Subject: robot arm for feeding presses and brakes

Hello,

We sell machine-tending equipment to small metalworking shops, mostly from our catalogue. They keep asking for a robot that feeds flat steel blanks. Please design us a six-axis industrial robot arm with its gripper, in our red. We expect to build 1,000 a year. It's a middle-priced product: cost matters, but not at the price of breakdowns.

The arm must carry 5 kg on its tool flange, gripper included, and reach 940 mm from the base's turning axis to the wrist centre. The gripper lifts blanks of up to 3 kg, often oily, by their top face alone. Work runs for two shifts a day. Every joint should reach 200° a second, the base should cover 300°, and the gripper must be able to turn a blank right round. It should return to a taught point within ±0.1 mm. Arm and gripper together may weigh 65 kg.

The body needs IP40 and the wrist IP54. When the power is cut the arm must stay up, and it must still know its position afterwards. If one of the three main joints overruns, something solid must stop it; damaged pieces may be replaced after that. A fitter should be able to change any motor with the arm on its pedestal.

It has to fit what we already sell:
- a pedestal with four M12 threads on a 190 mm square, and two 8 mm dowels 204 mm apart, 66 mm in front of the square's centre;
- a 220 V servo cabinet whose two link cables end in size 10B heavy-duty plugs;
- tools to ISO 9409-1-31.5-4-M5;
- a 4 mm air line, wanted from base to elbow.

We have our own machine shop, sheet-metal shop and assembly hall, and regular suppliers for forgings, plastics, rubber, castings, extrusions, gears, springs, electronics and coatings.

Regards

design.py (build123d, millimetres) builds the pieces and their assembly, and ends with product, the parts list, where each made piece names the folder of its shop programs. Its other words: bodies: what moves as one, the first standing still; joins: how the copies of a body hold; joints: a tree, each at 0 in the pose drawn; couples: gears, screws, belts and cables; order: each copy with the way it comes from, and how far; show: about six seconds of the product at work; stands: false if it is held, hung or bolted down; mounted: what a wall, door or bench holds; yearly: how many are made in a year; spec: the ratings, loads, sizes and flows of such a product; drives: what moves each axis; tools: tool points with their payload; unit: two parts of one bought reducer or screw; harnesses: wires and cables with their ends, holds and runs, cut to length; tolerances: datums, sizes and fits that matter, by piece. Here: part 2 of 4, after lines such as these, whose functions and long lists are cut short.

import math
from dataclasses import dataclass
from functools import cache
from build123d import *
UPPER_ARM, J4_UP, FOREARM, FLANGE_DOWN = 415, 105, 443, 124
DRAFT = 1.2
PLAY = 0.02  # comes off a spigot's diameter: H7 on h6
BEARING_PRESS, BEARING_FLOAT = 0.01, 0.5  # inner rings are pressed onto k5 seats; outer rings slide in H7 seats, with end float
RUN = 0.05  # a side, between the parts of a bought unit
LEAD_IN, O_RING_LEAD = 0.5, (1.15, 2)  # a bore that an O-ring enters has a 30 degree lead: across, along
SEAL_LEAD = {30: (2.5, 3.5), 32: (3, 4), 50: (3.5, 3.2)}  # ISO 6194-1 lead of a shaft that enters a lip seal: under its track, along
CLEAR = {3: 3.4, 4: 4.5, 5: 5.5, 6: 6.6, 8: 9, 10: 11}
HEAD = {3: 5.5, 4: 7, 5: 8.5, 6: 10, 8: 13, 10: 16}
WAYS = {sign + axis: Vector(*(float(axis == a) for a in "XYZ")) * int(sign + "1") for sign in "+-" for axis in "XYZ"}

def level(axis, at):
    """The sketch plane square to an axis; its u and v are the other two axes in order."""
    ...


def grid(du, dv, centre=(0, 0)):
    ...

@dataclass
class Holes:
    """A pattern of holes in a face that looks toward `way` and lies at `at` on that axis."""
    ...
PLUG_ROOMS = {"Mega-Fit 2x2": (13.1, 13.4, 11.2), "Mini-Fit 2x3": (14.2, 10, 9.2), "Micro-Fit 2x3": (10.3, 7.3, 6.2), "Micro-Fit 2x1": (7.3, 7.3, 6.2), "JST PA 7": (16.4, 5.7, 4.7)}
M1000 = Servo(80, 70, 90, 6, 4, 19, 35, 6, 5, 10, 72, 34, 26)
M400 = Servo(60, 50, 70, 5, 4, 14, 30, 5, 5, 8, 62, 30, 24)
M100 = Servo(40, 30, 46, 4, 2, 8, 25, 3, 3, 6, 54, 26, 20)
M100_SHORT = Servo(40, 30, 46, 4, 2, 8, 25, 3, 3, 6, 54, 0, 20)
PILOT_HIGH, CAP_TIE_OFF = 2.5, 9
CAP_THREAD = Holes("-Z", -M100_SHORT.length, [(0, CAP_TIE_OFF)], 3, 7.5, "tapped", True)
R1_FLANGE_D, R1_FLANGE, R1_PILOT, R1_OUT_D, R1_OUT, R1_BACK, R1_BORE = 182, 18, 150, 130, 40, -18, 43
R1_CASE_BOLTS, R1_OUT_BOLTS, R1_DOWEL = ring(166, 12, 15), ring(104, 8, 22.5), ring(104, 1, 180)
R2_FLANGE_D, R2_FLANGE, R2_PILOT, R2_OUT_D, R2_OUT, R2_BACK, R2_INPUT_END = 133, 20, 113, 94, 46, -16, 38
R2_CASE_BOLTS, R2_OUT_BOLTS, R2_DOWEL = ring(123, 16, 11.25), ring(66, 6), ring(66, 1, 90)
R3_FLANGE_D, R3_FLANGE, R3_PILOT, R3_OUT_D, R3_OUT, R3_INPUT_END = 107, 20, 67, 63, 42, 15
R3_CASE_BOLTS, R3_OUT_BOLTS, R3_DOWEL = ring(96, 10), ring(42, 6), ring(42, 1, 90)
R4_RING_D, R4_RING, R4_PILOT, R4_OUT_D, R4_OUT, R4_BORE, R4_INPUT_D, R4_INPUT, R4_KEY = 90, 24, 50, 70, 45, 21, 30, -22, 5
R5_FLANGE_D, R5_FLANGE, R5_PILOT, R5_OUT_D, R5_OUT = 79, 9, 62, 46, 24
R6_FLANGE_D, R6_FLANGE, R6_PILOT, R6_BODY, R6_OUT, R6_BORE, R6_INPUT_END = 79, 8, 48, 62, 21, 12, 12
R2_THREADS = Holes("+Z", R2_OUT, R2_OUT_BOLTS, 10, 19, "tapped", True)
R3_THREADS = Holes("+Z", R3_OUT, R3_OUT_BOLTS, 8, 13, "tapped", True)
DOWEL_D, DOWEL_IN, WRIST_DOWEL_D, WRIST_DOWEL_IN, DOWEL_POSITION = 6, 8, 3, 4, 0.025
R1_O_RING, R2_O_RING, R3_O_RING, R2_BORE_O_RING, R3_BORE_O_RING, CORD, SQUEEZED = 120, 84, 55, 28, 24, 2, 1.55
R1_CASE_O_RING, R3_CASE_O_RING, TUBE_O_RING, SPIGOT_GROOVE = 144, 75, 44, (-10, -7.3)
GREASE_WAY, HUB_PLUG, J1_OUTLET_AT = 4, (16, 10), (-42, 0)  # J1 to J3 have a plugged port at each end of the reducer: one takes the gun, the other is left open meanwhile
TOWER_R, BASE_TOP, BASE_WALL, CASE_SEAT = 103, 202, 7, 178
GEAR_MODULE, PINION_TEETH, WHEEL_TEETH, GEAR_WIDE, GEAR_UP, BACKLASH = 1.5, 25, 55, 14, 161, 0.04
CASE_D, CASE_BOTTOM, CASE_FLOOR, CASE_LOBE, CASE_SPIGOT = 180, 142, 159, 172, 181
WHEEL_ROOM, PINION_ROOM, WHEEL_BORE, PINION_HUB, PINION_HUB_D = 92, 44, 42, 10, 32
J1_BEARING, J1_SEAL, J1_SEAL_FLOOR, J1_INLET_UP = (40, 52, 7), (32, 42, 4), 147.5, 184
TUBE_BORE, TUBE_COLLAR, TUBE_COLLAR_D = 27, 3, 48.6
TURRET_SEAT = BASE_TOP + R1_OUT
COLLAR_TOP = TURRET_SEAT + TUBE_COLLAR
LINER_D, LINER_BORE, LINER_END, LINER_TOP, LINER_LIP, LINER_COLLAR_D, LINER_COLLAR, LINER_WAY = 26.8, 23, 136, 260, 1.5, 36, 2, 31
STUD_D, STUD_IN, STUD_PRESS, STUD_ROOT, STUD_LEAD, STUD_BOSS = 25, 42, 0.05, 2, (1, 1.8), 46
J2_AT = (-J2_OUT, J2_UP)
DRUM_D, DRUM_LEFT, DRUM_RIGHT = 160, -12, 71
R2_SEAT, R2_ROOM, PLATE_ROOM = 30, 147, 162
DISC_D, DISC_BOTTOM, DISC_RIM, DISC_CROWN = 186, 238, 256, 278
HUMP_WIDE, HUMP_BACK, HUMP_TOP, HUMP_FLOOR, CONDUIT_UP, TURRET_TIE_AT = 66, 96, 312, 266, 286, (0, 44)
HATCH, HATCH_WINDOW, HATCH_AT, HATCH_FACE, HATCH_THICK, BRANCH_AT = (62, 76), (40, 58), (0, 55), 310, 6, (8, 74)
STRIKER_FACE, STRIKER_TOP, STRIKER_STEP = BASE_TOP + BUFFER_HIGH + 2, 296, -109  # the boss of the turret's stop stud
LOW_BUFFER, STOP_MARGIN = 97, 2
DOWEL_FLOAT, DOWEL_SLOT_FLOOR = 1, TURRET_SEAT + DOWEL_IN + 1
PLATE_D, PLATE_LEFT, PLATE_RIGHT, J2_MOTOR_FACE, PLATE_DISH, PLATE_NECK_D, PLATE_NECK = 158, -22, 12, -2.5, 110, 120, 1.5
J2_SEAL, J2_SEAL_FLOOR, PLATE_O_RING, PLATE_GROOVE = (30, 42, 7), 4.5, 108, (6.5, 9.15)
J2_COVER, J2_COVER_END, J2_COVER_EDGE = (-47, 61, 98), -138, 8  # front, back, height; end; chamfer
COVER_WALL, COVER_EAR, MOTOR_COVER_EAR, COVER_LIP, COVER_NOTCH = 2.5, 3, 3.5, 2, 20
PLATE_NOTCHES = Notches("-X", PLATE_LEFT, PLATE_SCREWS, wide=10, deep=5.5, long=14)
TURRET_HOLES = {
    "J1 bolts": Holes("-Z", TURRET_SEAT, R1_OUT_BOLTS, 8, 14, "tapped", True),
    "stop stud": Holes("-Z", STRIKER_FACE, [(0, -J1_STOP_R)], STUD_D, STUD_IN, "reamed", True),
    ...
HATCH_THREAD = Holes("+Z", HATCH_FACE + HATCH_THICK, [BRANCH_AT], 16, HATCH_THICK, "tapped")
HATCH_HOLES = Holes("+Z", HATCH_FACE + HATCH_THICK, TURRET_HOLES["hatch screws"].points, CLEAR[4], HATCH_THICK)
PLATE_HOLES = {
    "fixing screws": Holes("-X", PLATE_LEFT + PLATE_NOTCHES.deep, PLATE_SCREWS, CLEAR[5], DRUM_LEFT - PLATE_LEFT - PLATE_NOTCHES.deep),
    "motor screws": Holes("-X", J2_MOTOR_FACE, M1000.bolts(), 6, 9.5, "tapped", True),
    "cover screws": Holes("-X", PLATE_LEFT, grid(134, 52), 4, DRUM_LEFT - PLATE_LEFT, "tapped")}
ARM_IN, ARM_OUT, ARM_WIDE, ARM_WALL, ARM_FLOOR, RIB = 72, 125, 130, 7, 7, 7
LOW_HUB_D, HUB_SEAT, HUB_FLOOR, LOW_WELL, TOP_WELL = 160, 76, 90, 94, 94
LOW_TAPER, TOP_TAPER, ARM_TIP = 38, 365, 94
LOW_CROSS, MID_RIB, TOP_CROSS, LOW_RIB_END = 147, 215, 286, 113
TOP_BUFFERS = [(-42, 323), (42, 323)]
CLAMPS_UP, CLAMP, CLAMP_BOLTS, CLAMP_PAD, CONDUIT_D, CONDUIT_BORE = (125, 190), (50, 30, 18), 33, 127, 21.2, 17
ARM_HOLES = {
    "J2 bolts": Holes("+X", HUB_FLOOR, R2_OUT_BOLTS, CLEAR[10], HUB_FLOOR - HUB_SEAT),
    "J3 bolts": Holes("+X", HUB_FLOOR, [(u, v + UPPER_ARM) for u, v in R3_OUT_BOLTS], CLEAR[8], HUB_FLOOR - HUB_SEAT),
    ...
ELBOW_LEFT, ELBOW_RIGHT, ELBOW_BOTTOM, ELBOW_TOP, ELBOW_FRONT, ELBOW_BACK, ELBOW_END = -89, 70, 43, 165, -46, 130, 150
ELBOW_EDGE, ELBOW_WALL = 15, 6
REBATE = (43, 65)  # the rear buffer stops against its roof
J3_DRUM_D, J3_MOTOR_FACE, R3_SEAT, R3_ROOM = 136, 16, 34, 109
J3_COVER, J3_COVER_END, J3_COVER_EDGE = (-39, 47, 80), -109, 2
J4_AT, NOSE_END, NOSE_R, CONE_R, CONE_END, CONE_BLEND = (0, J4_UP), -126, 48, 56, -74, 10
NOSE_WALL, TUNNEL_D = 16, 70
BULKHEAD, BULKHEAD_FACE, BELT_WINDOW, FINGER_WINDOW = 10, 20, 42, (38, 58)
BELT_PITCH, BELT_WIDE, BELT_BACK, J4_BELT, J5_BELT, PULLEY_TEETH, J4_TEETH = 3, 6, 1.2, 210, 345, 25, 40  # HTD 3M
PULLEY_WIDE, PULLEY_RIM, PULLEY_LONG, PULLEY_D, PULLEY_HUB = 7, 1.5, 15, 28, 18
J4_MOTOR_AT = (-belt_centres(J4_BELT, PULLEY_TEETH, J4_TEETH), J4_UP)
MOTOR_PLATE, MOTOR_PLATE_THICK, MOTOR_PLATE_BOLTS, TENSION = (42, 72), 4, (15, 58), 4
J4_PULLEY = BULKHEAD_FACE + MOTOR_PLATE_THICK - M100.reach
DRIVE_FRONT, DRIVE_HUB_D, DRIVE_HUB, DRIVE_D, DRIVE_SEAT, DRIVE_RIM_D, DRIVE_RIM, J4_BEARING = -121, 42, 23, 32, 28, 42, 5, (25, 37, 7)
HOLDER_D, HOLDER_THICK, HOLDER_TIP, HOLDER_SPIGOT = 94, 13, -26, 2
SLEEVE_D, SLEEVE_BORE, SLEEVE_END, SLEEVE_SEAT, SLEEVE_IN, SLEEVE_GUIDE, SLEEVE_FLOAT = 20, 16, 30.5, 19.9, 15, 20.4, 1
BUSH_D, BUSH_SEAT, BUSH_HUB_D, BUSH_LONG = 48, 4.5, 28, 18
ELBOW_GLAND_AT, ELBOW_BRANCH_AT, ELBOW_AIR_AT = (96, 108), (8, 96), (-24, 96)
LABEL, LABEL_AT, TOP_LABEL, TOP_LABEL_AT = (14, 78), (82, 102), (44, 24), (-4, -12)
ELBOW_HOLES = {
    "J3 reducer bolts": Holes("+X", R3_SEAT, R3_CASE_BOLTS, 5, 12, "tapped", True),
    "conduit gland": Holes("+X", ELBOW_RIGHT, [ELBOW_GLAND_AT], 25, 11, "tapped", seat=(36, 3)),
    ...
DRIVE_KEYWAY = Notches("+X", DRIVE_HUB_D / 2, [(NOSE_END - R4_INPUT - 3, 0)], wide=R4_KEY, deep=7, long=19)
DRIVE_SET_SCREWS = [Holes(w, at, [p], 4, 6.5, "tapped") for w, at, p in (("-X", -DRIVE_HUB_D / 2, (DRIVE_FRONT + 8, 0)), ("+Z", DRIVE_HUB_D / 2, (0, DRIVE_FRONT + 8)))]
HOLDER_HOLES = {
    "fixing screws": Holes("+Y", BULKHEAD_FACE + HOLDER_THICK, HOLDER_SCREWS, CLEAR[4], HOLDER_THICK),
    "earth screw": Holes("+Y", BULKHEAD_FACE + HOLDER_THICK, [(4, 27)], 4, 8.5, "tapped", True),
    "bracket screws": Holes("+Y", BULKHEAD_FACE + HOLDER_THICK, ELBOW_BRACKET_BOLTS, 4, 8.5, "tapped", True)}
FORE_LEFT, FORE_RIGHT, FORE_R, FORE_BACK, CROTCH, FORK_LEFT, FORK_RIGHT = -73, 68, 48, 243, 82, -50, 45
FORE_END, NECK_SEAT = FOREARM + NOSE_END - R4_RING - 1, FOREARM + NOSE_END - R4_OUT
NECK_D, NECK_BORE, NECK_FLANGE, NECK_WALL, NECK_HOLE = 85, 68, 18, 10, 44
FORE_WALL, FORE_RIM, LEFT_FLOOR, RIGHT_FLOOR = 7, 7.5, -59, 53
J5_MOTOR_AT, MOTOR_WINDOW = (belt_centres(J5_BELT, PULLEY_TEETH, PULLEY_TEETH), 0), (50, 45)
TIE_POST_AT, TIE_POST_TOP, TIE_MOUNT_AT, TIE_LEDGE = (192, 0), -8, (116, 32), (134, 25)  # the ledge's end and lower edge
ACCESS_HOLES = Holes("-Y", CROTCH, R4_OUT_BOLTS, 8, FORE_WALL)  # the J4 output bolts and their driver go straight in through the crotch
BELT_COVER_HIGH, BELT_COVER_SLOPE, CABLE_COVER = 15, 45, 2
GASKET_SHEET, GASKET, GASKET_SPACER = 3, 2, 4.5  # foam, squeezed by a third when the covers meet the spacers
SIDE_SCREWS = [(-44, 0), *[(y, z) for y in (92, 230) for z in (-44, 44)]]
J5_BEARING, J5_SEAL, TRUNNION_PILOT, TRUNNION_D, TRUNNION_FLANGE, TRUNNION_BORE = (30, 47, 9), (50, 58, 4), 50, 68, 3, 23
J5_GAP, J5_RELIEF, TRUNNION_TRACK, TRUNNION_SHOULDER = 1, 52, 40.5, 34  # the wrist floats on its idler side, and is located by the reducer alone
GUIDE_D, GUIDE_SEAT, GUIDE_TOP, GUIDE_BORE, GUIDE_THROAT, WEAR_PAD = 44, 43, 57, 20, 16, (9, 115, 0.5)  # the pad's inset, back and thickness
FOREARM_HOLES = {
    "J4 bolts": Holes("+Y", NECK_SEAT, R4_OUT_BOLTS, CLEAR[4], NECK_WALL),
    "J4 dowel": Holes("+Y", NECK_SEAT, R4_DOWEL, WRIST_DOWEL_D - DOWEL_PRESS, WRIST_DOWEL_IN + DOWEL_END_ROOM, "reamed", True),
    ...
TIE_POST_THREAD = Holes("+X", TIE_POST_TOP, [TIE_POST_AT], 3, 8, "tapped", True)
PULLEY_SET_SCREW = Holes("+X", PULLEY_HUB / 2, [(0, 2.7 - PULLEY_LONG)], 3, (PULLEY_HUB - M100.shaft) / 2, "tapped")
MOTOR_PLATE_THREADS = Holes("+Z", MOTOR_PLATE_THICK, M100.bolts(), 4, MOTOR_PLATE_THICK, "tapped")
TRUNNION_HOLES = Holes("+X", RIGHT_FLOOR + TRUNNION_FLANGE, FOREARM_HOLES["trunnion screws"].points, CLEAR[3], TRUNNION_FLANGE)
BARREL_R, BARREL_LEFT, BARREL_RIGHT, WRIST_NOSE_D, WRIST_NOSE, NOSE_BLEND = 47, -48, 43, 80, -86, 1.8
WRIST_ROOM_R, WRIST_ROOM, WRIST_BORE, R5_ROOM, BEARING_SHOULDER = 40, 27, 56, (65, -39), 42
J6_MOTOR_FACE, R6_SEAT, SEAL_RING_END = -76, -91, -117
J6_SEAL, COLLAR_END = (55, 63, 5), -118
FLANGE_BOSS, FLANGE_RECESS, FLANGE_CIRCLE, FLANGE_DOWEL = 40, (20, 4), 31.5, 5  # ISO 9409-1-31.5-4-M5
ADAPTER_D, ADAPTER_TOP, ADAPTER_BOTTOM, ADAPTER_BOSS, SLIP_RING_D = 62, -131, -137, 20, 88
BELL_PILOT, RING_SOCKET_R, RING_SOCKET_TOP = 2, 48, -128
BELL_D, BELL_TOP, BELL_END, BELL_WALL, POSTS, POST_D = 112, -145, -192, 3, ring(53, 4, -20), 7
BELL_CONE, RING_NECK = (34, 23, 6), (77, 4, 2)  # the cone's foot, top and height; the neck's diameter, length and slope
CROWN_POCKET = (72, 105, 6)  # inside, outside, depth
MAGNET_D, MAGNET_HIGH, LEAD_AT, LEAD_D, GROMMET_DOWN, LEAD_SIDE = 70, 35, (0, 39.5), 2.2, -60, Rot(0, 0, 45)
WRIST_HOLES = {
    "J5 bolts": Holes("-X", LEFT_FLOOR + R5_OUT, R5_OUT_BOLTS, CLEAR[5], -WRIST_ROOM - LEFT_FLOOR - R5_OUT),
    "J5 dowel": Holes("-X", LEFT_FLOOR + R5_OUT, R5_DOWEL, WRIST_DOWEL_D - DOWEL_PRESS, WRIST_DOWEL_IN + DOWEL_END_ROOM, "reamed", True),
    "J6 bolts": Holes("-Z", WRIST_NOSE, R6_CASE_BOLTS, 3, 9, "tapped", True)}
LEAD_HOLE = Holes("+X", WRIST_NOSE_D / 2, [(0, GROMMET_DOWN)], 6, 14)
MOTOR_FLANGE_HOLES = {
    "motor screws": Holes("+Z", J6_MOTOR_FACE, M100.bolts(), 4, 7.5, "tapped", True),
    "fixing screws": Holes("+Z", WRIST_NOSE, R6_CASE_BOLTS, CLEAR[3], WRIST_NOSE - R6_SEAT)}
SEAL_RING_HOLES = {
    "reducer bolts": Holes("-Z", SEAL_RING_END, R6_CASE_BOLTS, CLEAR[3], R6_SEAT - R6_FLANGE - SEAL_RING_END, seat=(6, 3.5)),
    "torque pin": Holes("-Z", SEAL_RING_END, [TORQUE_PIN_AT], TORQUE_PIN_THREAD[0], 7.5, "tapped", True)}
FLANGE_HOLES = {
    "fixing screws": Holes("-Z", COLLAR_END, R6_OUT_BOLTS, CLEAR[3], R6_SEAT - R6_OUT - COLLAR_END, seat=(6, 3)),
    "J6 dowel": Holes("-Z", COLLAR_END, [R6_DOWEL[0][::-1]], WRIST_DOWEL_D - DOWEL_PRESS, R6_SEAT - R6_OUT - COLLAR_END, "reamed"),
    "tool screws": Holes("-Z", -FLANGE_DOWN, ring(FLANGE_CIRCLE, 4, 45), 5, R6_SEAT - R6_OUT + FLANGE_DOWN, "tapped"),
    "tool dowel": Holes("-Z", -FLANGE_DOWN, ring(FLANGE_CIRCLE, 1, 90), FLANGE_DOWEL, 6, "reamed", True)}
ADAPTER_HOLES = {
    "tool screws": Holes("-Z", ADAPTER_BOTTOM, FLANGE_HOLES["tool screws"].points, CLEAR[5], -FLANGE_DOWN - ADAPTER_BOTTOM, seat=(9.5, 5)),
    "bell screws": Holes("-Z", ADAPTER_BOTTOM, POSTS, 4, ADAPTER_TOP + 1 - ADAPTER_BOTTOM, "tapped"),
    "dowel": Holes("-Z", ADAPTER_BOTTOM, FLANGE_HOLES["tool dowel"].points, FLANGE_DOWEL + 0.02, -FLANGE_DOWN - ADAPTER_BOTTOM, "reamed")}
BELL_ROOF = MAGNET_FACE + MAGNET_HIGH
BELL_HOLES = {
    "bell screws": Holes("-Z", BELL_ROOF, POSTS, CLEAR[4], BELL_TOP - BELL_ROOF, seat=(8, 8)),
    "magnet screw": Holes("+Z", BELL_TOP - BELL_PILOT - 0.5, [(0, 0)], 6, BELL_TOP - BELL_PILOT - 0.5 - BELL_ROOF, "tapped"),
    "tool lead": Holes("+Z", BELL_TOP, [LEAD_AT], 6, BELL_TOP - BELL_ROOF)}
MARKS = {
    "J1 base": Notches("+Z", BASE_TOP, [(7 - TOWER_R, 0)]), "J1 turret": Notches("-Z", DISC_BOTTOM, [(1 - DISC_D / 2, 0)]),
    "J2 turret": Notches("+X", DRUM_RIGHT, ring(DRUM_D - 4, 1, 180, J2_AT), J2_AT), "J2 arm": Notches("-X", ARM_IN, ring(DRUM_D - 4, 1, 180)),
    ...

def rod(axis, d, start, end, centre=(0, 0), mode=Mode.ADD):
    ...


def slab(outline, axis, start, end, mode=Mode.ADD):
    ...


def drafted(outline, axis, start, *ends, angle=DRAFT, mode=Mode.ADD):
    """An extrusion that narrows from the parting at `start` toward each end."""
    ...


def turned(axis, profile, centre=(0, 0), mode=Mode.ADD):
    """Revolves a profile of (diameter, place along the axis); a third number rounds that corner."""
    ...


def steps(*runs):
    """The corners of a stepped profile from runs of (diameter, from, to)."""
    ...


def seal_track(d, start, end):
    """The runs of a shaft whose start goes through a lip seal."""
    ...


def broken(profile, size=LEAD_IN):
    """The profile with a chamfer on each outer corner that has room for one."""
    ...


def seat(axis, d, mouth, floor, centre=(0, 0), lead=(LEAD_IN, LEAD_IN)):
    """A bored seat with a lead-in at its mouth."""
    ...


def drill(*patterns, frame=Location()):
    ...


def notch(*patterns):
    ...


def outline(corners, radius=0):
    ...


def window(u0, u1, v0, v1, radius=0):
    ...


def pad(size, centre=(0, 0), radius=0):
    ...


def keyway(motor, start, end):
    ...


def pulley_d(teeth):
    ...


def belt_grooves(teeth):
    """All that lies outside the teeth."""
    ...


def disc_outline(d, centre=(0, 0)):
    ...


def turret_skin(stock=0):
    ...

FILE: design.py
def turret_room():
    """The harness's way from the J1 bore to the glands."""
    with BuildPart() as room:
        slab(outline([(-15, 254), (15, 254), (26, HUMP_FLOOR), (HUMP_BACK - 10, HUMP_FLOOR), (HUMP_BACK - 10, 303), (15, 303), (-15, 271)], 3), "X", -21, 21)
        rod("Z", TUBE_BORE + 1, DISC_BOTTOM - 1, 258)
    return room.part


def hatch_land():
    return window(-HUMP_WIDE / 2 - 4, HUMP_WIDE / 2 + 4, HATCH_AT[1] - HATCH[1] / 2 - 2, HUMP_BACK + 12, 10)


def dowel_slot():
    """It lies along a radius: the spigot alone centres the turret, and the dowel only sets its angle."""
    with BuildSketch() as slot:
        with Locations(R1_DOWEL):
            SlotCenterToCenter(DOWEL_FLOAT, DOWEL_D + PLAY)
    return slot.sketch


def make_turret():
    with BuildPart() as turret:
        add(turret_skin())
        add(turret_room(), mode=Mode.SUBTRACT)
        split(bisect_by=level("Z", STRIKER_FACE))
        slab(window(-DISC_D, DISC_D, STRIKER_STEP, DISC_D), "Z", STRIKER_FACE, DISC_BOTTOM, Mode.SUBTRACT)
        rod("X", PLATE_ROOM, -DISC_D / 2, DRUM_LEFT, J2_AT, Mode.SUBTRACT)
        seat("Z", R1_OUT_D, DISC_BOTTOM, TURRET_SEAT)
        slab(dowel_slot(), "Z", TURRET_SEAT, DOWEL_SLOT_FLOOR, Mode.SUBTRACT)
        seat("Z", TUBE_COLLAR_D, TURRET_SEAT, COLLAR_TOP + SQUEEZED)
        seat("Z", LINER_WAY, COLLAR_TOP + SQUEEZED, LINER_TOP + 1)
        seat("X", R2_ROOM, DRUM_RIGHT, R2_SEAT, J2_AT)
        seat("X", R2_PILOT, R2_SEAT, DRUM_LEFT, J2_AT, O_RING_LEAD)
        rod("X", PLATE_NECK_D + 2, DRUM_LEFT, PLATE_NECK + 0.5, J2_AT, Mode.SUBTRACT)
        seat("X", R2_PILOT, PLATE_NECK + 0.5, PLATE_RIGHT, J2_AT, O_RING_LEAD)
        slab(hatch_land(), "Z", HATCH_FACE, HUMP_TOP, Mode.SUBTRACT)
        slab(pad(HATCH_WINDOW, HATCH_AT, 9.5), "Z", HATCH_FACE - 9, HATCH_FACE, Mode.SUBTRACT)
        notch(MARKS["J1 turret"], MARKS["J2 turret"])
        drill(*TURRET_HOLES.values())
    return turret.part


def turret_hatch_blank():
    return pad(HATCH, HATCH_AT, 4)


def make_turret_hatch():
    with BuildPart() as hatch:
        slab(turret_hatch_blank(), "Z", HATCH_FACE, HATCH_FACE + HATCH_THICK)
        drill(HATCH_HOLES, HATCH_THREAD)
    return hatch.part


SHOULDER_PLATE = broken(steps((PLATE_D, PLATE_LEFT, DRUM_LEFT), (PLATE_NECK_D, DRUM_LEFT, PLATE_NECK), (R2_PILOT - PLAY, PLATE_NECK, PLATE_RIGHT), (J2_SEAL[1], PLATE_RIGHT, J2_SEAL_FLOOR),
                              (J2_SEAL[0] + 4, J2_SEAL_FLOOR, J2_MOTOR_FACE + 3), (M1000.pilot, J2_MOTOR_FACE + 3, J2_MOTOR_FACE), (PLATE_DISH, J2_MOTOR_FACE, PLATE_LEFT)))


def make_shoulder_plate():
    with BuildPart() as plate:
        turned("X", SHOULDER_PLATE)
        turned("X", steps((R2_PILOT, *PLATE_GROOVE), (R2_PILOT - 2 * SQUEEZED, *PLATE_GROOVE[::-1])), mode=Mode.SUBTRACT)
        notch(PLATE_NOTCHES)
        drill(*PLATE_HOLES.values())
    return plate.part


def motor_cover(size, rim, end, edge, screws, solid, dish=0):
    front, back, high = size
    with BuildSketch() as outer:
        add(window(front, back, -high / 2, high / 2))
        if edge > COVER_WALL:
            chamfer(outer.vertices(), edge)
        fillet(outer.vertices(), 6)
    with BuildSketch() as inner:
        offset(outer.sketch, -COVER_WALL)
    reach, spread = screws.points[0]
    with BuildPart() as cover:
        drafted(outer.sketch, "X", rim, end, angle=1)
        fillet(cover.edges().group_by(Axis.X)[0], 2)
        drafted(pad((2 * reach + 10, 2 * spread + 12), radius=6), "X", rim, rim - MOTOR_COVER_EAR)
        if dish:
            drafted(disc_outline(dish + 6), "X", rim, rim - COVER_WALL)
        drill(Holes("-X", rim - MOTOR_COVER_EAR, screws.points, CLEAR[4], MOTOR_COVER_EAR))
        if not solid:
            drafted(inner.sketch, "X", rim, end + COVER_WALL, angle=1, mode=Mode.SUBTRACT)
            drafted(window(back - 8, reach + 12, -COVER_NOTCH / 2, COVER_NOTCH / 2), "X", rim, rim - COVER_NOTCH, angle=1, mode=Mode.SUBTRACT)
    return cover.part


def make_shoulder_motor_cover(solid=False):
    return motor_cover(J2_COVER, PLATE_LEFT, J2_COVER_END, J2_COVER_EDGE, PLATE_HOLES["cover screws"], solid, PLATE_DISH)


def make_elbow_motor_cover(solid=False):
    return motor_cover(J3_COVER, J3_MOTOR_FACE, J3_COVER_END, J3_COVER_EDGE, ELBOW_HOLES["J3 cover screws"], solid)


# ================================================================ Upper arm
def arm_outline():
    with BuildSketch() as shape:
        Circle(LOW_HUB_D / 2)
        with Locations((0, UPPER_ARM / 2)):
            SlotCenterToCenter(UPPER_ARM, ARM_WIDE, rotation=90)
        fillet(shape.vertices().filter_by(lambda v: 1 < v.Y < LOW_HUB_D), 120)
    return shape.sketch


def arm_pockets():
    """The fields between the ribs of the inner face."""
    edge = ARM_WIDE / 2 - ARM_WALL
    ribs = [((0, 0), (0, UPPER_ARM)), ((-ARM_WIDE, MID_RIB), (edge, MID_RIB))]
    for side in (-1, 1):
        ribs += [((0, LOW_CROSS), (side * edge, MID_RIB - 6)), ((0, TOP_CROSS), (side * edge, MID_RIB + 6)),
                 ((0, LOW_CROSS), (side * edge, LOW_RIB_END)), ((0, TOP_CROSS), (side * edge, 330))]
    with BuildSketch() as fields:
        add(window(-edge, edge, 68, 348))
        for a, b in ribs:
            end = Vector(b) + (Vector(b) - Vector(a)).normalized() * RIB
            SlotCenterPoint((Vector(a) + end) / 2, end, RIB, mode=Mode.SUBTRACT)
        for y, z in TOP_BUFFERS:
            SlotCenterPoint((y, TOP_TAPER), (y, z), STUD_BOSS, mode=Mode.SUBTRACT)
        SlotCenterPoint((0, LOW_BUFFER / 2), (0, LOW_BUFFER), STUD_BOSS, mode=Mode.SUBTRACT)
    with BuildSketch() as pockets:
        for field in fields.faces().filter_by(lambda f: f.area > 300):
            add(Face(field.outer_wire().offset_2d(-3.5).offset_2d(3.5)))
    return pockets.sketch


def arm_skin(stock=0):
    ends = (-LOW_HUB_D / 2 - 1, UPPER_ARM + ARM_WIDE / 2 + 1)
    with BuildPart() as skin:
        drafted(arm_outline(), "X", ARM_IN - stock, ARM_OUT + 1)
        with BuildSketch(Plane.XZ) as flank:
            Polygon((0, ends[0]), (ARM_TIP, ends[0]), (ARM_OUT, LOW_TAPER), (ARM_OUT, TOP_TAPER), (ARM_TIP, ends[1]), (0, ends[1]), align=None)
            fillet(flank.vertices().group_by(Axis.X)[-1], 30)
        extrude(amount=LOW_HUB_D, both=True, mode=Mode.INTERSECT)
        fillet(skin.edges().filter_by(lambda e: e.bounding_box().min.X > ARM_TIP - 1 and (e.geom_type != GeomType.LINE or abs(e.center().Y) > 1)), 4)
        for z in CLAMPS_UP:
            drafted(pad((CLAMP[0] + 4, CLAMP[1] + 4), (0, z), 4), "X", ARM_OUT - 1, CLAMP_PAD + stock)
    return skin.part


def arm_room():
    with BuildPart() as room:
        drafted(arm_pockets(), "X", ARM_IN - 4, ARM_OUT - ARM_FLOOR, angle=1.5)
        fillet(room.edges().group_by(Axis.X)[-1], 2)
    return room.part


def make_upper_arm():
    with BuildPart() as arm:
        add(arm_skin())
        add(arm_room(), mode=Mode.SUBTRACT)
        for z, spigot, well in ((0, R2_OUT_D, LOW_WELL), (UPPER_ARM, R3_OUT_D, TOP_WELL)):
            seat("X", spigot, ARM_IN, HUB_SEAT, (0, z))
            rod("X", well, HUB_FLOOR, ARM_OUT, (0, z), Mode.SUBTRACT)
        notch(MARKS["J2 arm"], MARKS["J3 arm"])
        drill(*ARM_HOLES.values())
    return arm.part


# ================================================================ Elbow and J4
def elbow_outline(inset=0):
    left, right, bottom, top = ELBOW_LEFT + inset, ELBOW_RIGHT - inset, ELBOW_BOTTOM + inset, ELBOW_TOP - inset
    x, z = REBATE[0] - inset, REBATE[1] + inset
    with BuildSketch() as shape:
        Polygon((left, bottom), (x, bottom), (x, z), (right, z), (right, top), (left, top), align=None)
        for corner, radius in (((left, bottom), ELBOW_EDGE - inset), ((left, top), ELBOW_EDGE - inset), ((right, top), ELBOW_EDGE - inset),
                               ((right, z), ELBOW_EDGE - inset), ((x, bottom), 12 - inset), ((x, z), 2 + inset)):
            fillet(shape.vertices().sort_by_distance((*corner, 0))[0], radius)
    return shape.sketch


def elbow_nose(stock=0):
    """The cone that carries the J4 reducer, blended into the front of the box."""
    skirt, end = CONE_R + 0.9 * CONE_BLEND, NOSE_END - stock
    with BuildPart() as nose:
        with BuildSketch(Plane.XY.offset(J4_UP)) as half:
            Polygon((0, end), (NOSE_R, end), (NOSE_R + 1.5, CONE_END - 2), (NOSE_R + 3.5, CONE_END), (CONE_R, ELBOW_FRONT), (skirt, ELBOW_FRONT),
                    (skirt + 2, ELBOW_FRONT + 6), (0, ELBOW_FRONT + 6), align=None)
            fillet(half.vertices().sort_by_distance((CONE_R, ELBOW_FRONT, 0))[0], CONE_BLEND)
        revolve(half.sketch, Axis((0, 0, J4_UP), (0, 1, 0)))
        drafted(elbow_outline(0.5), "Y", 0, end, mode=Mode.INTERSECT)
    return nose.part


def elbow_skin(stock=0):
    with BuildPart() as drum:
        drafted(window(J3_MOTOR_FACE - 3, DRUM_RIGHT + 3, -J3_DRUM_D, J3_DRUM_D), "Y", 0, -J3_DRUM_D, J3_DRUM_D)
        rod("X", J3_DRUM_D, 0, DRUM_RIGHT + 2 * stock, mode=Mode.INTERSECT)
    with BuildPart() as skin:
        drafted(elbow_outline(), "Y", 0, ELBOW_FRONT, ELBOW_BACK + stock)
        fillet(skin.edges().group_by(Axis.Y)[0], 4)
        add([elbow_nose(stock), drum.part])
        drafted(window(REBATE[0] - 9, ELBOW_RIGHT - 4, 40, 84, 5), "Y", 0, -104, 44)  # the front buffer's lug
        drafted(window(REBATE[0] + 6, ELBOW_RIGHT - 0.5, REBATE[1] - 0.5, 84, 2), "Y", 0, 104)  # the rear buffer's pad
    return skin.part


def elbow_room(stock=0):
    with BuildPart() as room:
        drafted(elbow_outline(ELBOW_WALL), "Y", 0, ELBOW_FRONT + 8, ELBOW_BACK + stock)
        slab(window(-100, 100, 0, 200), "Y", BULKHEAD_FACE - BULKHEAD, BULKHEAD_FACE - 2, Mode.SUBTRACT)
        rod("Y", HOLDER_D - 2, BULKHEAD_FACE - 2, BULKHEAD_FACE + stock, J4_AT, Mode.SUBTRACT)
        slab(window(J4_MOTOR_AT[0] - 13, 0, J4_UP - 35, J4_UP + 35, 5), "Y", BULKHEAD_FACE - 2, BULKHEAD_FACE + stock, Mode.SUBTRACT)
        for x, z in ELBOW_HOLES["cover screws"].points:
            slab(pad((30, 30), (x + math.copysign(9, x), z + math.copysign(9, z - J4_UP)), 6), "Y", ELBOW_BACK - 16, ELBOW_BACK + stock, Mode.SUBTRACT)
        rod("X", R3_ROOM + 14, R3_SEAT - 10, ELBOW_RIGHT, mode=Mode.SUBTRACT)
        rod("X", 42, ELBOW_RIGHT - 11, ELBOW_RIGHT, ELBOW_GLAND_AT, Mode.SUBTRACT)
        rod("Y", TUNNEL_D + 6, NOSE_END + NOSE_WALL, ELBOW_FRONT + 9, J4_AT)
        slab(window(J4_MOTOR_AT[0] - 19, 0, J4_UP - BELT_WINDOW / 2, J4_UP + BELT_WINDOW / 2, 10), "Y", 0, BULKHEAD_FACE + 5)
        slab(pad(FINGER_WINDOW, (-FINGER_WINDOW[0] / 2, J4_UP), 8), "Y", 0, BULKHEAD_FACE + 5)
    return room.part


def make_elbow_box():
    with BuildPart() as box:
        add(elbow_skin())
        add(elbow_room(), mode=Mode.SUBTRACT)
        slab(window(-J3_DRUM_D, J3_DRUM_D, -J3_DRUM_D, ELBOW_BOTTOM - 1), "X", 0, J3_MOTOR_FACE, Mode.SUBTRACT)
        seat("X", R3_ROOM, DRUM_RIGHT, R3_SEAT)
        seat("X", R3_PILOT, R3_SEAT, R3_SEAT - 3.5)
        rod("X", M400.pilot, J3_MOTOR_FACE, R3_SEAT, mode=Mode.SUBTRACT)
        seat("Y", R4_PILOT, NOSE_END, NOSE_END + NOSE_WALL, J4_AT)
        rod("Y", TUNNEL_D, 0, BULKHEAD_FACE, J4_AT, Mode.SUBTRACT)
        slab(pad(LABEL, LABEL_AT, 5.5), "X", ELBOW_LEFT, ELBOW_LEFT + 2.5, Mode.SUBTRACT)
        slab(pad(TOP_LABEL, TOP_LABEL_AT, 5.5), "Z", ELBOW_TOP - 1.2, ELBOW_TOP, Mode.SUBTRACT)
        notch(MARKS["J3 elbow"], MARKS["J4 elbow"])
        drill(*ELBOW_HOLES.values())
    return box.part


def screw_notches(points, outward, radius):
    with BuildSketch() as notches:
        for point, way in zip(points, outward):
            with Locations(Vector(point) + Vector(way).normalized() * 15):
                SlotCenterToCenter(30, 2 * radius, rotation=math.degrees(math.atan2(way[1], way[0])))
    return notches.sketch


def dished_cover(edge, axis, rim, top, slope, points, outward, screw, solid):
    """A moulded lid with sloping sides and a notch for each screw. `edge` gives its outline at an inset."""
    up, radius = math.copysign(1, top - rim), HEAD[screw] / 2 + 1.2
    with BuildPart() as room:
        drafted(edge(COVER_WALL), axis, rim, top - up * COVER_WALL, angle=slope)
        drafted(screw_notches(points, outward, radius + 2), axis, top, rim, angle=1.5, mode=Mode.SUBTRACT)
    with BuildPart() as cover:
        drafted(edge(0), axis, rim, rim + up * COVER_LIP)
        drafted(edge(0.3), axis, rim + up * COVER_LIP, top, angle=slope)
        fillet(cover.edges().group_by(Axis((0, 0, 0), WAYS["+" + axis] * up))[-1], 3)
        drafted(screw_notches(points, outward, radius), axis, top, rim + up * COVER_EAR, angle=1.5, mode=Mode.SUBTRACT)
        for point in points:
            rod(axis, CLEAR[screw], rim, top, point, Mode.SUBTRACT)
        if not solid:
            add(room.part, mode=Mode.SUBTRACT)
    return cover.part


def make_elbow_cover(solid=False):
    shrunk, points = ELBOW_BACK * math.tan(math.radians(DRAFT)), ELBOW_HOLES["cover screws"].points
    outward = [(math.copysign(1, x), math.copysign(1, z - J4_UP)) for x, z in points]
    return dished_cover(lambda inset: elbow_outline(shrunk + inset), "Y", ELBOW_BACK, ELBOW_END, 4, points, outward, 4, solid)

DRIVE_END = BULKHEAD_FACE + J4_BEARING[2]
DRIVE_TUBE = broken(steps((DRIVE_HUB_D, DRIVE_FRONT, DRIVE_FRONT + DRIVE_HUB), (DRIVE_D, DRIVE_FRONT + DRIVE_HUB, J4_PULLEY - DRIVE_RIM),
                          (DRIVE_SEAT + 0.09, J4_PULLEY - DRIVE_RIM, J4_PULLEY + PULLEY_WIDE), (DRIVE_SEAT - 0.5, J4_PULLEY + PULLEY_WIDE + 1, BULKHEAD_FACE),
                          (J4_BEARING[0] + BEARING_PRESS, BULKHEAD_FACE, DRIVE_END), (R4_BORE, DRIVE_END, NOSE_END - R4_INPUT), (R4_INPUT_D, NOSE_END - R4_INPUT, DRIVE_FRONT)), 0.4)
DRIVE_PULLEY = broken(steps((DRIVE_RIM_D, J4_PULLEY - DRIVE_RIM, J4_PULLEY), (pulley_d(J4_TEETH), J4_PULLEY, J4_PULLEY + PULLEY_WIDE), (DRIVE_SEAT, J4_PULLEY + PULLEY_WIDE, J4_PULLEY - DRIVE_RIM)), 0.4)
SLEEVE_START = NOSE_END - R4_OUT - SLEEVE_IN
CABLE_SLEEVE = broken(steps((SLEEVE_D, SLEEVE_START, SLEEVE_END), (SLEEVE_BORE, SLEEVE_END, SLEEVE_START)))
SLEEVE_BUSH = broken(steps((BUSH_HUB_D, -BUSH_LONG, -BUSH_SEAT), (BUSH_D + 0.06, -BUSH_SEAT, -0.5), (SLEEVE_SEAT, -0.5, -SLEEVE_IN), (SLEEVE_BORE + 1, -SLEEVE_IN, -BUSH_LONG)))
PULLEY_BLANK = broken(steps((PULLEY_HUB, -PULLEY_LONG, -PULLEY_WIDE - PULLEY_RIM), (PULLEY_D, -PULLEY_WIDE - PULLEY_RIM, -PULLEY_WIDE),
                            (pulley_d(PULLEY_TEETH), -PULLEY_WIDE, 0), (M100.shaft, 0, -PULLEY_LONG)), 0.3)


def make_drive_tube():
    with BuildPart() as tube:
        turned("Y", DRIVE_TUBE)
        notch(DRIVE_KEYWAY)
        drill(*DRIVE_SET_SCREWS)
    return tube.part


def make_drive_pulley():
    with BuildPart() as pulley:
        turned("Y", DRIVE_PULLEY)
        slab(belt_grooves(J4_TEETH), "Y", J4_PULLEY, J4_PULLEY + PULLEY_WIDE, Mode.SUBTRACT)
    return pulley.part


def holder_outline(d):
    """Cut back toward the motor, so that both strands of the belt can be seen and pressed."""
    with BuildSketch() as shape:
        Circle(d / 2)
        add(outline([(HOLDER_TIP, 0), (0, -60), (80, -60), (80, 60), (0, 60)], 10), mode=Mode.INTERSECT)
    return shape.sketch


def make_bearing_holder():
    with BuildPart() as holder:
        slab(holder_outline(HOLDER_D), "Y", BULKHEAD_FACE, BULKHEAD_FACE + HOLDER_THICK)
        slab(holder_outline(TUNNEL_D - PLAY), "Y", BULKHEAD_FACE - HOLDER_SPIGOT, BULKHEAD_FACE)
        seat("Y", J4_BEARING[1], BULKHEAD_FACE - HOLDER_SPIGOT, DRIVE_END + BEARING_FLOAT)
        seat("Y", SLEEVE_GUIDE, DRIVE_END + BEARING_FLOAT, SLEEVE_END + SLEEVE_FLOAT)
        seat("Y", SLEEVE_BORE + 1, BULKHEAD_FACE + HOLDER_THICK, SLEEVE_END)
        drill(*HOLDER_HOLES.values())
    return holder.part


def make_cable_sleeve():
    with BuildPart() as sleeve:
        turned("Y", CABLE_SLEEVE)
    return sleeve.part


def make_sleeve_bush():
    with BuildPart() as bush:
        turned("Y", SLEEVE_BUSH)
    return bush.part


def motor_plate_blank():
    with BuildSketch() as blank:
        RectangleRounded(*MOTOR_PLATE[::-1], 4)
        Circle(M100.pilot / 2 + 0.1, mode=Mode.SUBTRACT)
        with Locations(grid(*MOTOR_PLATE_BOLTS[::-1])):
            SlotCenterToCenter(TENSION, CLEAR[4], rotation=90, mode=Mode.SUBTRACT)
    return blank.sketch


def make_motor_plate():
    with BuildPart() as plate:
        slab(motor_plate_blank(), "Z", 0, MOTOR_PLATE_THICK)
        drill(MOTOR_PLATE_THREADS)
    return plate.part


def make_pulley():
    with BuildPart() as pulley:
        turned("Z", PULLEY_BLANK)
        slab(belt_grooves(PULLEY_TEETH), "Z", -PULLEY_WIDE, 0, Mode.SUBTRACT)
        keyway(M100, -PULLEY_LONG, 0)
        drill(PULLEY_SET_SCREW)
    return pulley.part


PULLEY_WASHER = 1


def make_pulley_washer():
    with BuildPart() as washer:
        with BuildSketch():
            Circle(PULLEY_D / 2)
            Circle(CLEAR[3] / 2, mode=Mode.SUBTRACT)
        extrude(amount=PULLEY_WASHER)
    return washer.part


# ================================================================ Forearm and J5
def cheek_outline(inset=0, back=FORE_BACK):
    radius = FORE_R - inset
    with BuildSketch() as shape:
        with BuildLine():
            Polyline((0, -radius), (back - inset, -radius), (back - inset, radius), (0, radius))
            ThreePointArc((0, radius), (-radius, 0), (0, -radius))
        make_face()
        fillet(shape.vertices().group_by(Axis.X)[-1], max(15 - inset, 5.5))
    return shape.sketch


def forearm_skin(stock=0):
    with BuildPart() as skin:
        slab(cheek_outline(back=FORE_BACK + 1.5), "X", FORE_LEFT - stock, FORE_RIGHT + stock)
        with BuildSketch() as plan:
            add(window(FORE_LEFT - 9, FORE_RIGHT + 9, -FORE_R - 9, FORE_BACK + 1))
            add(window(FORK_LEFT, FORK_RIGHT, -2 * FORE_R, CROTCH, 6), mode=Mode.SUBTRACT)
        add(fork_shape(plan.sketch), mode=Mode.INTERSECT)
        flange = FORE_END - NECK_FLANGE
        turned("Y", [(0, FORE_BACK - 4), (NECK_D + 7, FORE_BACK - 4), (NECK_D + 7, FORE_BACK), (NECK_D, FORE_BACK + 8), (NECK_D, flange - 6), (R4_RING_D + 2, flange),
                     (R4_RING_D + 2, FORE_END + stock), (0, FORE_END + stock)])
    return skin.part


def fork_shape(plan):
    with BuildPart() as fork:
        drafted(plan, "Z", 0, -FORE_R - 2, FORE_R + 2)
    return fork.part


def forearm_room(stock=0):
    inner = FORE_R - FORE_RIM
    with BuildPart() as room:
        slab(window(CROTCH + FORE_WALL, FORE_BACK - FORE_RIM - 1, 1 - inner, inner - 1, 6), "X", FORK_LEFT, RIGHT_FLOOR + stock + 1)
        rod("Y", NECK_BORE + 4, FORE_BACK - 12, NECK_SEAT - NECK_WALL - 2)
        slab(window(TIE_POST_AT[0] - 6, TIE_POST_AT[0] + 15, -5, 5, 3), "X", FORK_LEFT, TIE_POST_TOP, Mode.SUBTRACT)
        slab(window(CROTCH, *TIE_LEDGE, FORE_R, 5), "X", FORK_RIGHT, RIGHT_FLOOR + stock + 1, Mode.SUBTRACT)
    return room.part


TOP_POCKET = (-26, 26, 182, 214)


def forearm_top_pocket():
    with BuildPart() as pocket:
        drafted(window(*TOP_POCKET, 4), "Z", FORE_R + 1, FORE_R - 3, angle=10)
    return pocket.part


def make_forearm():
    with BuildPart() as forearm:
        add(forearm_skin())
        add([forearm_room(), forearm_top_pocket()], mode=Mode.SUBTRACT)
        slab(cheek_outline(FORE_RIM), "X", FORE_LEFT, LEFT_FLOOR, Mode.SUBTRACT)
        slab(cheek_outline(FORE_RIM), "X", RIGHT_FLOOR, FORE_RIGHT, Mode.SUBTRACT)
        slab(pad(MOTOR_WINDOW, J5_MOTOR_AT, 5.5), "X", LEFT_FLOOR, FORK_LEFT, Mode.SUBTRACT)
        seat("X", R5_PILOT, LEFT_FLOOR, FORK_LEFT + 1)
        seat("X", TRUNNION_PILOT, RIGHT_FLOOR, FORK_RIGHT - 1)
        seat("Y", R4_OUT_D, FORE_END, NECK_SEAT)
        seat("Y", BUSH_D, NECK_SEAT, NECK_SEAT - BUSH_SEAT)
        rod("Y", NECK_HOLE, NECK_SEAT - NECK_WALL, NECK_SEAT, mode=Mode.SUBTRACT)
        rod("Y", NECK_BORE, NECK_SEAT - NECK_WALL - 3, NECK_SEAT - NECK_WALL, mode=Mode.SUBTRACT)
        notch(MARKS["J4 forearm"], MARKS["J5 forearm"])
        drill(*FOREARM_HOLES.values(), TIE_POST_THREAD, ACCESS_HOLES)
    return forearm.part


def make_belt_cover(solid=False):
    rim = FORE_LEFT - GASKET
    outward = [(0, z) if z else (-1, 0) for _, z in SIDE_SCREWS]
    return dished_cover(cheek_outline, "X", rim, rim - BELT_COVER_HIGH, BELT_COVER_SLOPE, SIDE_SCREWS, outward, 3, solid)


def side_blank(open_middle=False):
    with BuildSketch() as blank:
        add(cheek_outline())
        if open_middle:
            add(cheek_outline(FORE_RIM + 0.5), mode=Mode.SUBTRACT)
        with Locations(SIDE_SCREWS):
            Circle((GASKET_SPACER if open_middle else CLEAR[3]) / 2, mode=Mode.SUBTRACT)
    return blank.sketch


def make_cable_cover():
    with BuildPart() as cover:
        extrude(side_blank(), CABLE_COVER)
    return cover.part


def make_cover_gasket():
    with BuildPart() as gasket:
        extrude(side_blank(open_middle=True), GASKET_SHEET)
    return gasket.part


J5_SEAL_FLOOR = BARREL_RIGHT - J5_SEAL[2]
TRUNNION_STEP = TRUNNION_TRACK - SEAL_LEAD[TRUNNION_PILOT][1]
BEARING_OUT, RELIEF_FLOOR = TRUNNION_STEP - BEARING_FLOAT, TRUNNION_STEP - J5_GAP
BEARING_IN = BEARING_OUT - J5_BEARING[2]
TRUNNION = broken(steps((J5_BEARING[0] + BEARING_PRESS, BEARING_IN, BEARING_OUT), (TRUNNION_SHOULDER, BEARING_OUT, TRUNNION_STEP), *seal_track(TRUNNION_PILOT - PLAY, TRUNNION_STEP, RIGHT_FLOOR),
                        (TRUNNION_D, RIGHT_FLOOR, RIGHT_FLOOR + TRUNNION_FLANGE), (GUIDE_D, RIGHT_FLOOR + TRUNNION_FLANGE, GUIDE_SEAT), (TRUNNION_BORE, GUIDE_SEAT, BEARING_IN)))
CABLE_GUIDE = broken([*steps((TRUNNION_BORE - 0.2, BEARING_IN - 1, GUIDE_SEAT), (GUIDE_D + 0.1, GUIDE_SEAT, GUIDE_TOP)), (GUIDE_D - 2, GUIDE_TOP, 1),
                      (GUIDE_BORE, GUIDE_SEAT + 2, GUIDE_THROAT), (GUIDE_BORE, BEARING_IN - 1, 0.8)], 0.3)


def make_trunnion():
    with BuildPart() as trunnion:
        turned("X", TRUNNION)
        drill(TRUNNION_HOLES)
    return trunnion.part


def make_cable_guide():
    """Lines the trunnion; its trumpet leaves the harness room for one wide bend."""
    with BuildPart() as guide:
        turned("X", CABLE_GUIDE)
    return guide.part


def make_wear_pad():
    """Self-adhesive insulating film inside the cable cover, where the harness moves."""
    with BuildPart() as film:
        extrude(cheek_outline(*WEAR_PAD[:2]), WEAR_PAD[2])
    return film.part


# ================================================================ Wrist, J6 and tool
def wrist_skin(stock=0):
    left, right, d = BARREL_LEFT - stock, BARREL_RIGHT + stock, 2 * BARREL_R
    with BuildPart() as skin:
        turned("X", [(0, left), (d - 8, left), (d - 8, BARREL_LEFT + 2), (d, BARREL_LEFT + 6), (d, right), (0, right)])
        rod("Z", WRIST_NOSE_D, WRIST_NOSE - stock, 0)
        fillet(skin.edges().filter_by(GeomType.BSPLINE), NOSE_BLEND)
    return skin.part


def wrist_room():
    with BuildPart() as room:
        rod("X", 2 * WRIST_ROOM_R, 2 - WRIST_ROOM, WRIST_ROOM - 3)
        fillet(room.edges().filter_by(GeomType.CIRCLE), 3)
        slab(pad((47, 52), radius=6), "Z", -50, -10)
        rod("Z", WRIST_BORE + 4, J6_MOTOR_FACE + 1, -42)
    return room.part


def make_wrist_body():
    with BuildPart() as wrist:
        add(wrist_skin())
        add(wrist_room(), mode=Mode.SUBTRACT)
        rod("X", R5_ROOM[0], BARREL_LEFT, R5_ROOM[1], mode=Mode.SUBTRACT)
        seat("X", R5_OUT_D, R5_ROOM[1], LEFT_FLOOR + R5_OUT)
        seat("X", J5_SEAL[1], BARREL_RIGHT, J5_SEAL_FLOOR)
        rod("X", J5_RELIEF, RELIEF_FLOOR, J5_SEAL_FLOOR, mode=Mode.SUBTRACT)
        seat("X", J5_BEARING[1], RELIEF_FLOOR, BEARING_IN - BEARING_FLOAT)
        rod("X", BEARING_SHOULDER, -WRIST_ROOM, BEARING_IN, mode=Mode.SUBTRACT)
        seat("Z", WRIST_BORE, WRIST_NOSE, J6_MOTOR_FACE + 2)
        notch(MARKS["J5 wrist"])
        drill(*WRIST_HOLES.values())
        drill(LEAD_HOLE, frame=LEAD_SIDE)
    return wrist.part


MOTOR_FLANGE = broken(steps((R6_FLANGE_D, R6_SEAT, WRIST_NOSE), (WRIST_BORE - PLAY, WRIST_NOSE, J6_MOTOR_FACE),
                            (M100.pilot, J6_MOTOR_FACE, R6_SEAT + 2.5), (R6_PILOT, R6_SEAT + 2.5, R6_SEAT)), 0.4)
RING_TOP = R6_SEAT - R6_FLANGE
SEAL_RING = broken(steps((WRIST_NOSE_D, SEAL_RING_END, RING_TOP - sum(RING_NECK[1:])), (RING_NECK[0], RING_TOP - RING_NECK[1], RING_TOP), (R6_BODY, RING_TOP, SEAL_RING_END + J6_SEAL[2]),
                         (J6_SEAL[1], SEAL_RING_END + J6_SEAL[2], SEAL_RING_END)), 0.3)
FLANGE_SEAT = R6_SEAT - R6_OUT
TOOL_FLANGE = broken(steps((FLANGE_BOSS, -FLANGE_DOWN, COLLAR_END), (J6_SEAL[0], COLLAR_END, FLANGE_SEAT), (R6_BORE - PLAY, FLANGE_SEAT, FLANGE_SEAT + 3),
                           (0, FLANGE_SEAT + 3, FLANGE_RECESS[1] - FLANGE_DOWN), (FLANGE_RECESS[0], FLANGE_RECESS[1] - FLANGE_DOWN, -FLANGE_DOWN)), 0.4)
# The hub is straight, to take the flange's four screws
TOOL_ADAPTER = broken(steps((ADAPTER_BOSS - PLAY, BELL_TOP - BELL_PILOT, ADAPTER_BOTTOM), (ADAPTER_D, ADAPTER_BOTTOM, ADAPTER_TOP), (ADAPTER_D + 3, ADAPTER_TOP, ADAPTER_TOP + 1),
                            (FLANGE_BOSS, ADAPTER_TOP + 1, -FLANGE_DOWN), (FLANGE_RECESS[0] - PLAY, -FLANGE_DOWN, 3 - FLANGE_DOWN), (11, 3 - FLANGE_DOWN, BELL_TOP - BELL_PILOT)), 0.4)
CONE_TOP = BELL_TOP + BELL_CONE[2]
TOOL_BELL = broken(steps((BELL_D, BELL_END, BELL_TOP), (BELL_CONE[0], BELL_TOP), (BELL_CONE[1], CONE_TOP), (0, CONE_TOP, BELL_ROOF), (BELL_D - 2 * BELL_WALL, BELL_ROOF, BELL_END)))


def make_motor_flange():
    with BuildPart() as flange:
        turned("Z", MOTOR_FLANGE)
        drill(*MOTOR_FLANGE_HOLES.values())
    return flange.part


def make_seal_ring():
    with BuildPart() as cap:
        turned("Z", SEAL_RING)
        notch(MARKS["J6 wrist"])
        drill(*SEAL_RING_HOLES.values())
    return cap.part


def make_tool_flange():
    with BuildPart() as flange:
        turned("Z", TOOL_FLANGE)
        notch(MARKS["J6 flange"])
        drill(*FLANGE_HOLES.values())
    return flange.part


def make_tool_adapter():
    with BuildPart() as adapter:
        turned("Z", TOOL_ADAPTER)
        drill(*ADAPTER_HOLES.values())
    return adapter.part


def make_tool_bell():
    inside, outside, deep = CROWN_POCKET
    with BuildPart() as bell:
        turned("Z", TOOL_BELL)
        turned("Z", steps((inside, BELL_ROOF, BELL_ROOF + deep), (outside, BELL_ROOF + deep, BELL_ROOF)), mode=Mode.SUBTRACT)
        seat("Z", ADAPTER_BOSS, CONE_TOP, BELL_HOLES["magnet screw"].at)
        drill(*BELL_HOLES.values())
    return bell.part


# ================================================================ Bought servo motors
def motor_section(motor):
    with BuildSketch() as section:
        Rectangle(motor.frame, motor.frame)
        with PolarLocations(motor.circle / 2 + 15 * math.sqrt(2) - (HEAD[motor.screw] / 2 + 0.8) * math.sqrt(2), 4, 45, rotate=False):
            RectangleRounded(30, 30, HEAD[motor.screw] / 2 + 0.8, mode=Mode.SUBTRACT)
    return section.sketch


@cache
def make_stator(motor):
    journal, room = motor.shaft + 1 + 2 * RUN, 0.55 * motor.frame + 1
    with BuildPart() as stator:
        slab(pad((motor.frame, motor.frame), radius=motor.frame / 10), "Z", -motor.flange, 0)
        slab(motor_section(motor), "Z", -motor.stator, -motor.flange)
        turned("Z", broken(steps((0, -1, PILOT_HIGH), (motor.pilot - PLAY, PILOT_HIGH, -1)), 0.3))
        turned("Z", steps((0, -motor.stator, PILOT_HIGH), (journal, PILOT_HIGH, -motor.flange - 4), (room, -motor.flange - 4, 8 - motor.stator),
                          (journal, 8 - motor.stator, -motor.stator)), mode=Mode.SUBTRACT)
        drill(Holes("+Z", 0, motor.bolts(), CLEAR[motor.screw], motor.flange))
    return stator.part


def shaft_key(wide, top, start, end):
    with BuildSketch(Plane.YZ) as key:
        with Locations((0, (start + end) / 2)):
            SlotOverall(abs(end - start), wide, rotation=90)
    extrude(key.sketch, top)


@cache
def make_rotor(motor):
    tail, front, back = -motor.stator - motor.brake - 8, -motor.flange - 4.2, 8.2 - motor.stator
    with BuildPart() as rotor:
        turned("Z", broken(steps((0, tail, motor.reach), (motor.shaft, motor.reach, PILOT_HIGH), (motor.shaft + 1, PILOT_HIGH, front),
                                 (0.55 * motor.frame, front, back), (motor.shaft + 1, back, tail))))
        shaft_key(motor.key, motor.key_top, 6, motor.reach - 1)
        drill(motor.shaft_thread())
    return rotor.part


@cache
def make_brake(motor):
    with BuildPart() as brake:
        slab(motor_section(motor), "Z", -motor.stator - motor.brake, -motor.stator)
        rod("Z", motor.shaft + 2, -motor.stator - motor.brake, -motor.stator, mode=Mode.SUBTRACT)
    return brake.part


@cache
def make_encoder(motor):
    """The encoder's cap, which carries the motor's sockets."""
    sockets, front = motor.sockets(), motor.encoder - motor.length
    sides = [mouth[0] + side * (PLUG_ROOMS[plug][0] / 2 + 1) for plug, mouth in sockets.values() for side in (-1, 1)]
    plug, (_, y, z) = sockets["motor"]
    with BuildPart() as encoder:
        slab(motor_section(motor), "Z", -motor.length, front)
        rod("Z", motor.shaft + 2, front - 9, front, mode=Mode.SUBTRACT)
        if motor.plug_way[2]:
            slab(window(min(sides), max(sides), motor.frame / 4, y + PLUG_ROOMS[plug][1] / 2 + 1, 1), "Z", -motor.length, z)
        else:
            slab(window(min(sides), max(sides), y - 9, y, 1), "Z", z - 5, -motor.length)
        for plug, mouth in sockets.values():
            with BuildSketch(Plane(mouth, x_dir=(1, 0, 0), z_dir=motor.plug_way)):
                Rectangle(*PLUG_ROOMS[plug][:2])
            extrude(amount=-PLUG_ROOMS[plug][2], mode=Mode.SUBTRACT)
        if motor is M100_SHORT:
            drill(CAP_THREAD)
    return encoder.part


# ================================================================ Bought reducers, their teeth and rollers undrawn
def face_groove(top, o_ring):
    turned("Z", steps((o_ring - 0.7, top - SQUEEZED, top), (o_ring + 2 * CORD + 0.7, top, top - SQUEEZED)), mode=Mode.SUBTRACT)


def sealed_output(top, o_ring, dowel):
    face_groove(top, o_ring)
    drill(Holes("+Z", top, dowel, DOWEL_D, DOWEL_IN))


def spigot_groove(d):
    turned("Z", steps((d, *SPIGOT_GROOVE), (d - 2 * SQUEEZED, *SPIGOT_GROOVE[::-1])), mode=Mode.SUBTRACT)


def make_j1_case():
    with BuildPart() as case:
        turned("Z", broken(steps((R1_PILOT - PLAY, R1_BACK, 0), (R1_FLANGE_D, 0, R1_FLANGE), (R1_PILOT, R1_FLANGE, 34),
                                 (R1_OUT_D + 2 * RUN, 34, 16), (122 + 2 * RUN, 16, 2), (R1_OUT_D + 2 * RUN, 2, R1_BACK))))
        drill(Holes("+Z", R1_FLANGE, R1_CASE_BOLTS, CLEAR[6], R1_FLANGE))
        spigot_groove(R1_PILOT)
    return case.part


R1_CARRIER_HOLES = Holes("-Z", R1_BACK, R1_OUT_BOLTS, CLEAR[8], R1_OUT - R1_BACK, seat=(14, 10))


def make_j1_carrier():
    with BuildPart() as carrier:
        turned("Z", broken(steps((R1_OUT_D, R1_BACK, 2 - RUN), (122, 2 - RUN, 16 + RUN), (R1_OUT_D - PLAY, 16 + RUN, R1_OUT),
                                 (R1_BORE, R1_OUT, -4), (51, -4, -14), (R1_BORE, -14, R1_BACK))))
        drill(R1_CARRIER_HOLES, Holes("+Z", R1_OUT, [J1_OUTLET_AT], 8, R1_OUT - R1_BACK))
        sealed_output(R1_OUT, R1_O_RING, R1_DOWEL)
    return carrier.part


def make_j1_input():
    floor, wheel = CASE_FLOOR - BASE_TOP, GEAR_UP + GEAR_WIDE - BASE_TOP
    with BuildPart() as sleeve:
        turned("Z", broken(steps((J1_BEARING[0] + BEARING_PRESS, floor - J1_BEARING[2], floor), (WHEEL_BORE + 0.06, floor, wheel), (48, wheel, wheel + 3),
                                 (R1_BORE - 2 * RUN, wheel + 3, RUN - 14), (50, RUN - 14, -RUN - 4), (R1_BORE - 2 * RUN, -RUN - 4, 10), (35, 10, floor - J1_BEARING[2])), 0.3))
    return sleeve.part


def make_j2_case():
    with BuildPart() as case:
        turned("Z", broken(steps((R2_PILOT - PLAY, R2_BACK, 0), (R2_FLANGE_D, 0, R2_FLANGE), (R2_PILOT, R2_FLANGE, 39),
                                 (R2_OUT_D + 2 * RUN, 39, 18), (86 + 2 * RUN, 18, 2), (R2_OUT_D + 2 * RUN, 2, R2_BACK))))
        drill(Holes("+Z", R2_FLANGE, R2_CASE_BOLTS, CLEAR[5], R2_FLANGE))
        spigot_groove(R2_PILOT)
    return case.part


def make_j2_carrier():
    with BuildPart() as carrier:
        turned("Z", broken(steps((R2_OUT_D, R2_BACK + 2, 2 - RUN), (86, 2 - RUN, 18 + RUN), (R2_OUT_D - PLAY, 18 + RUN, R2_OUT), (22, R2_OUT, 12), (32, 12, R2_BACK + 2))))
        drill(R2_THREADS)
        sealed_output(R2_OUT, R2_O_RING, R2_DOWEL)
        face_groove(R2_OUT, R2_BORE_O_RING)
    return carrier.part


def keyed_input(motor, shaft_end, *runs):
    """An input gear or wave generator: keyed to the motor's shaft and drawn onto its end by a screw."""
    start, end = runs[0][1], runs[-1][2]
    with BuildPart() as hub:
        turned("Z", broken(steps(*runs, (CLEAR[motor.end_screw], end, shaft_end), (motor.shaft + 0.02, shaft_end, start)), 0.3))
        keyway(motor, start, shaft_end)
    return hub.part


def make_j2_input():
    return keyed_input(M1000, J2_MOTOR_FACE + M1000.reach - R2_SEAT, *seal_track(J2_SEAL[0], -27.5, 10), (16, 10, 28), (21, 28, R2_INPUT_END))


def make_j3_case():
    with BuildPart() as case:
        turned("Z", broken(steps((R3_PILOT - PLAY, -3, 0), (R3_FLANGE_D, 0, R3_FLANGE), (86, R3_FLANGE, 36),
                                 (R3_OUT_D + 2 * RUN, 36, 32), (72 + 2 * RUN, 32, 23), (R3_OUT_D + 2 * RUN, 23, -3))))
        drill(Holes("+Z", R3_FLANGE, R3_CASE_BOLTS, CLEAR[5], R3_FLANGE))
        face_groove(SQUEEZED, R3_CASE_O_RING)
    return case.part


def make_j3_output():
    with BuildPart() as cup:
        turned("Z", broken(steps((R3_OUT_D, 0, 23 + RUN), (72, 23 + RUN, 32 - RUN), (R3_OUT_D - PLAY, 32 - RUN, R3_OUT), (20, R3_OUT, 23), (61, 23, 0))))
        drill(R3_THREADS)
        sealed_output(R3_OUT, R3_O_RING, R3_DOWEL)
        face_groove(R3_OUT, R3_BORE_O_RING)
    return cup.part


def make_j3_input():
    return keyed_input(M400, J3_MOTOR_FACE + M400.reach - R3_SEAT, (26, -12, 0), (61 - 2 * RUN, 0, 10), (26, 10, R3_INPUT_END))
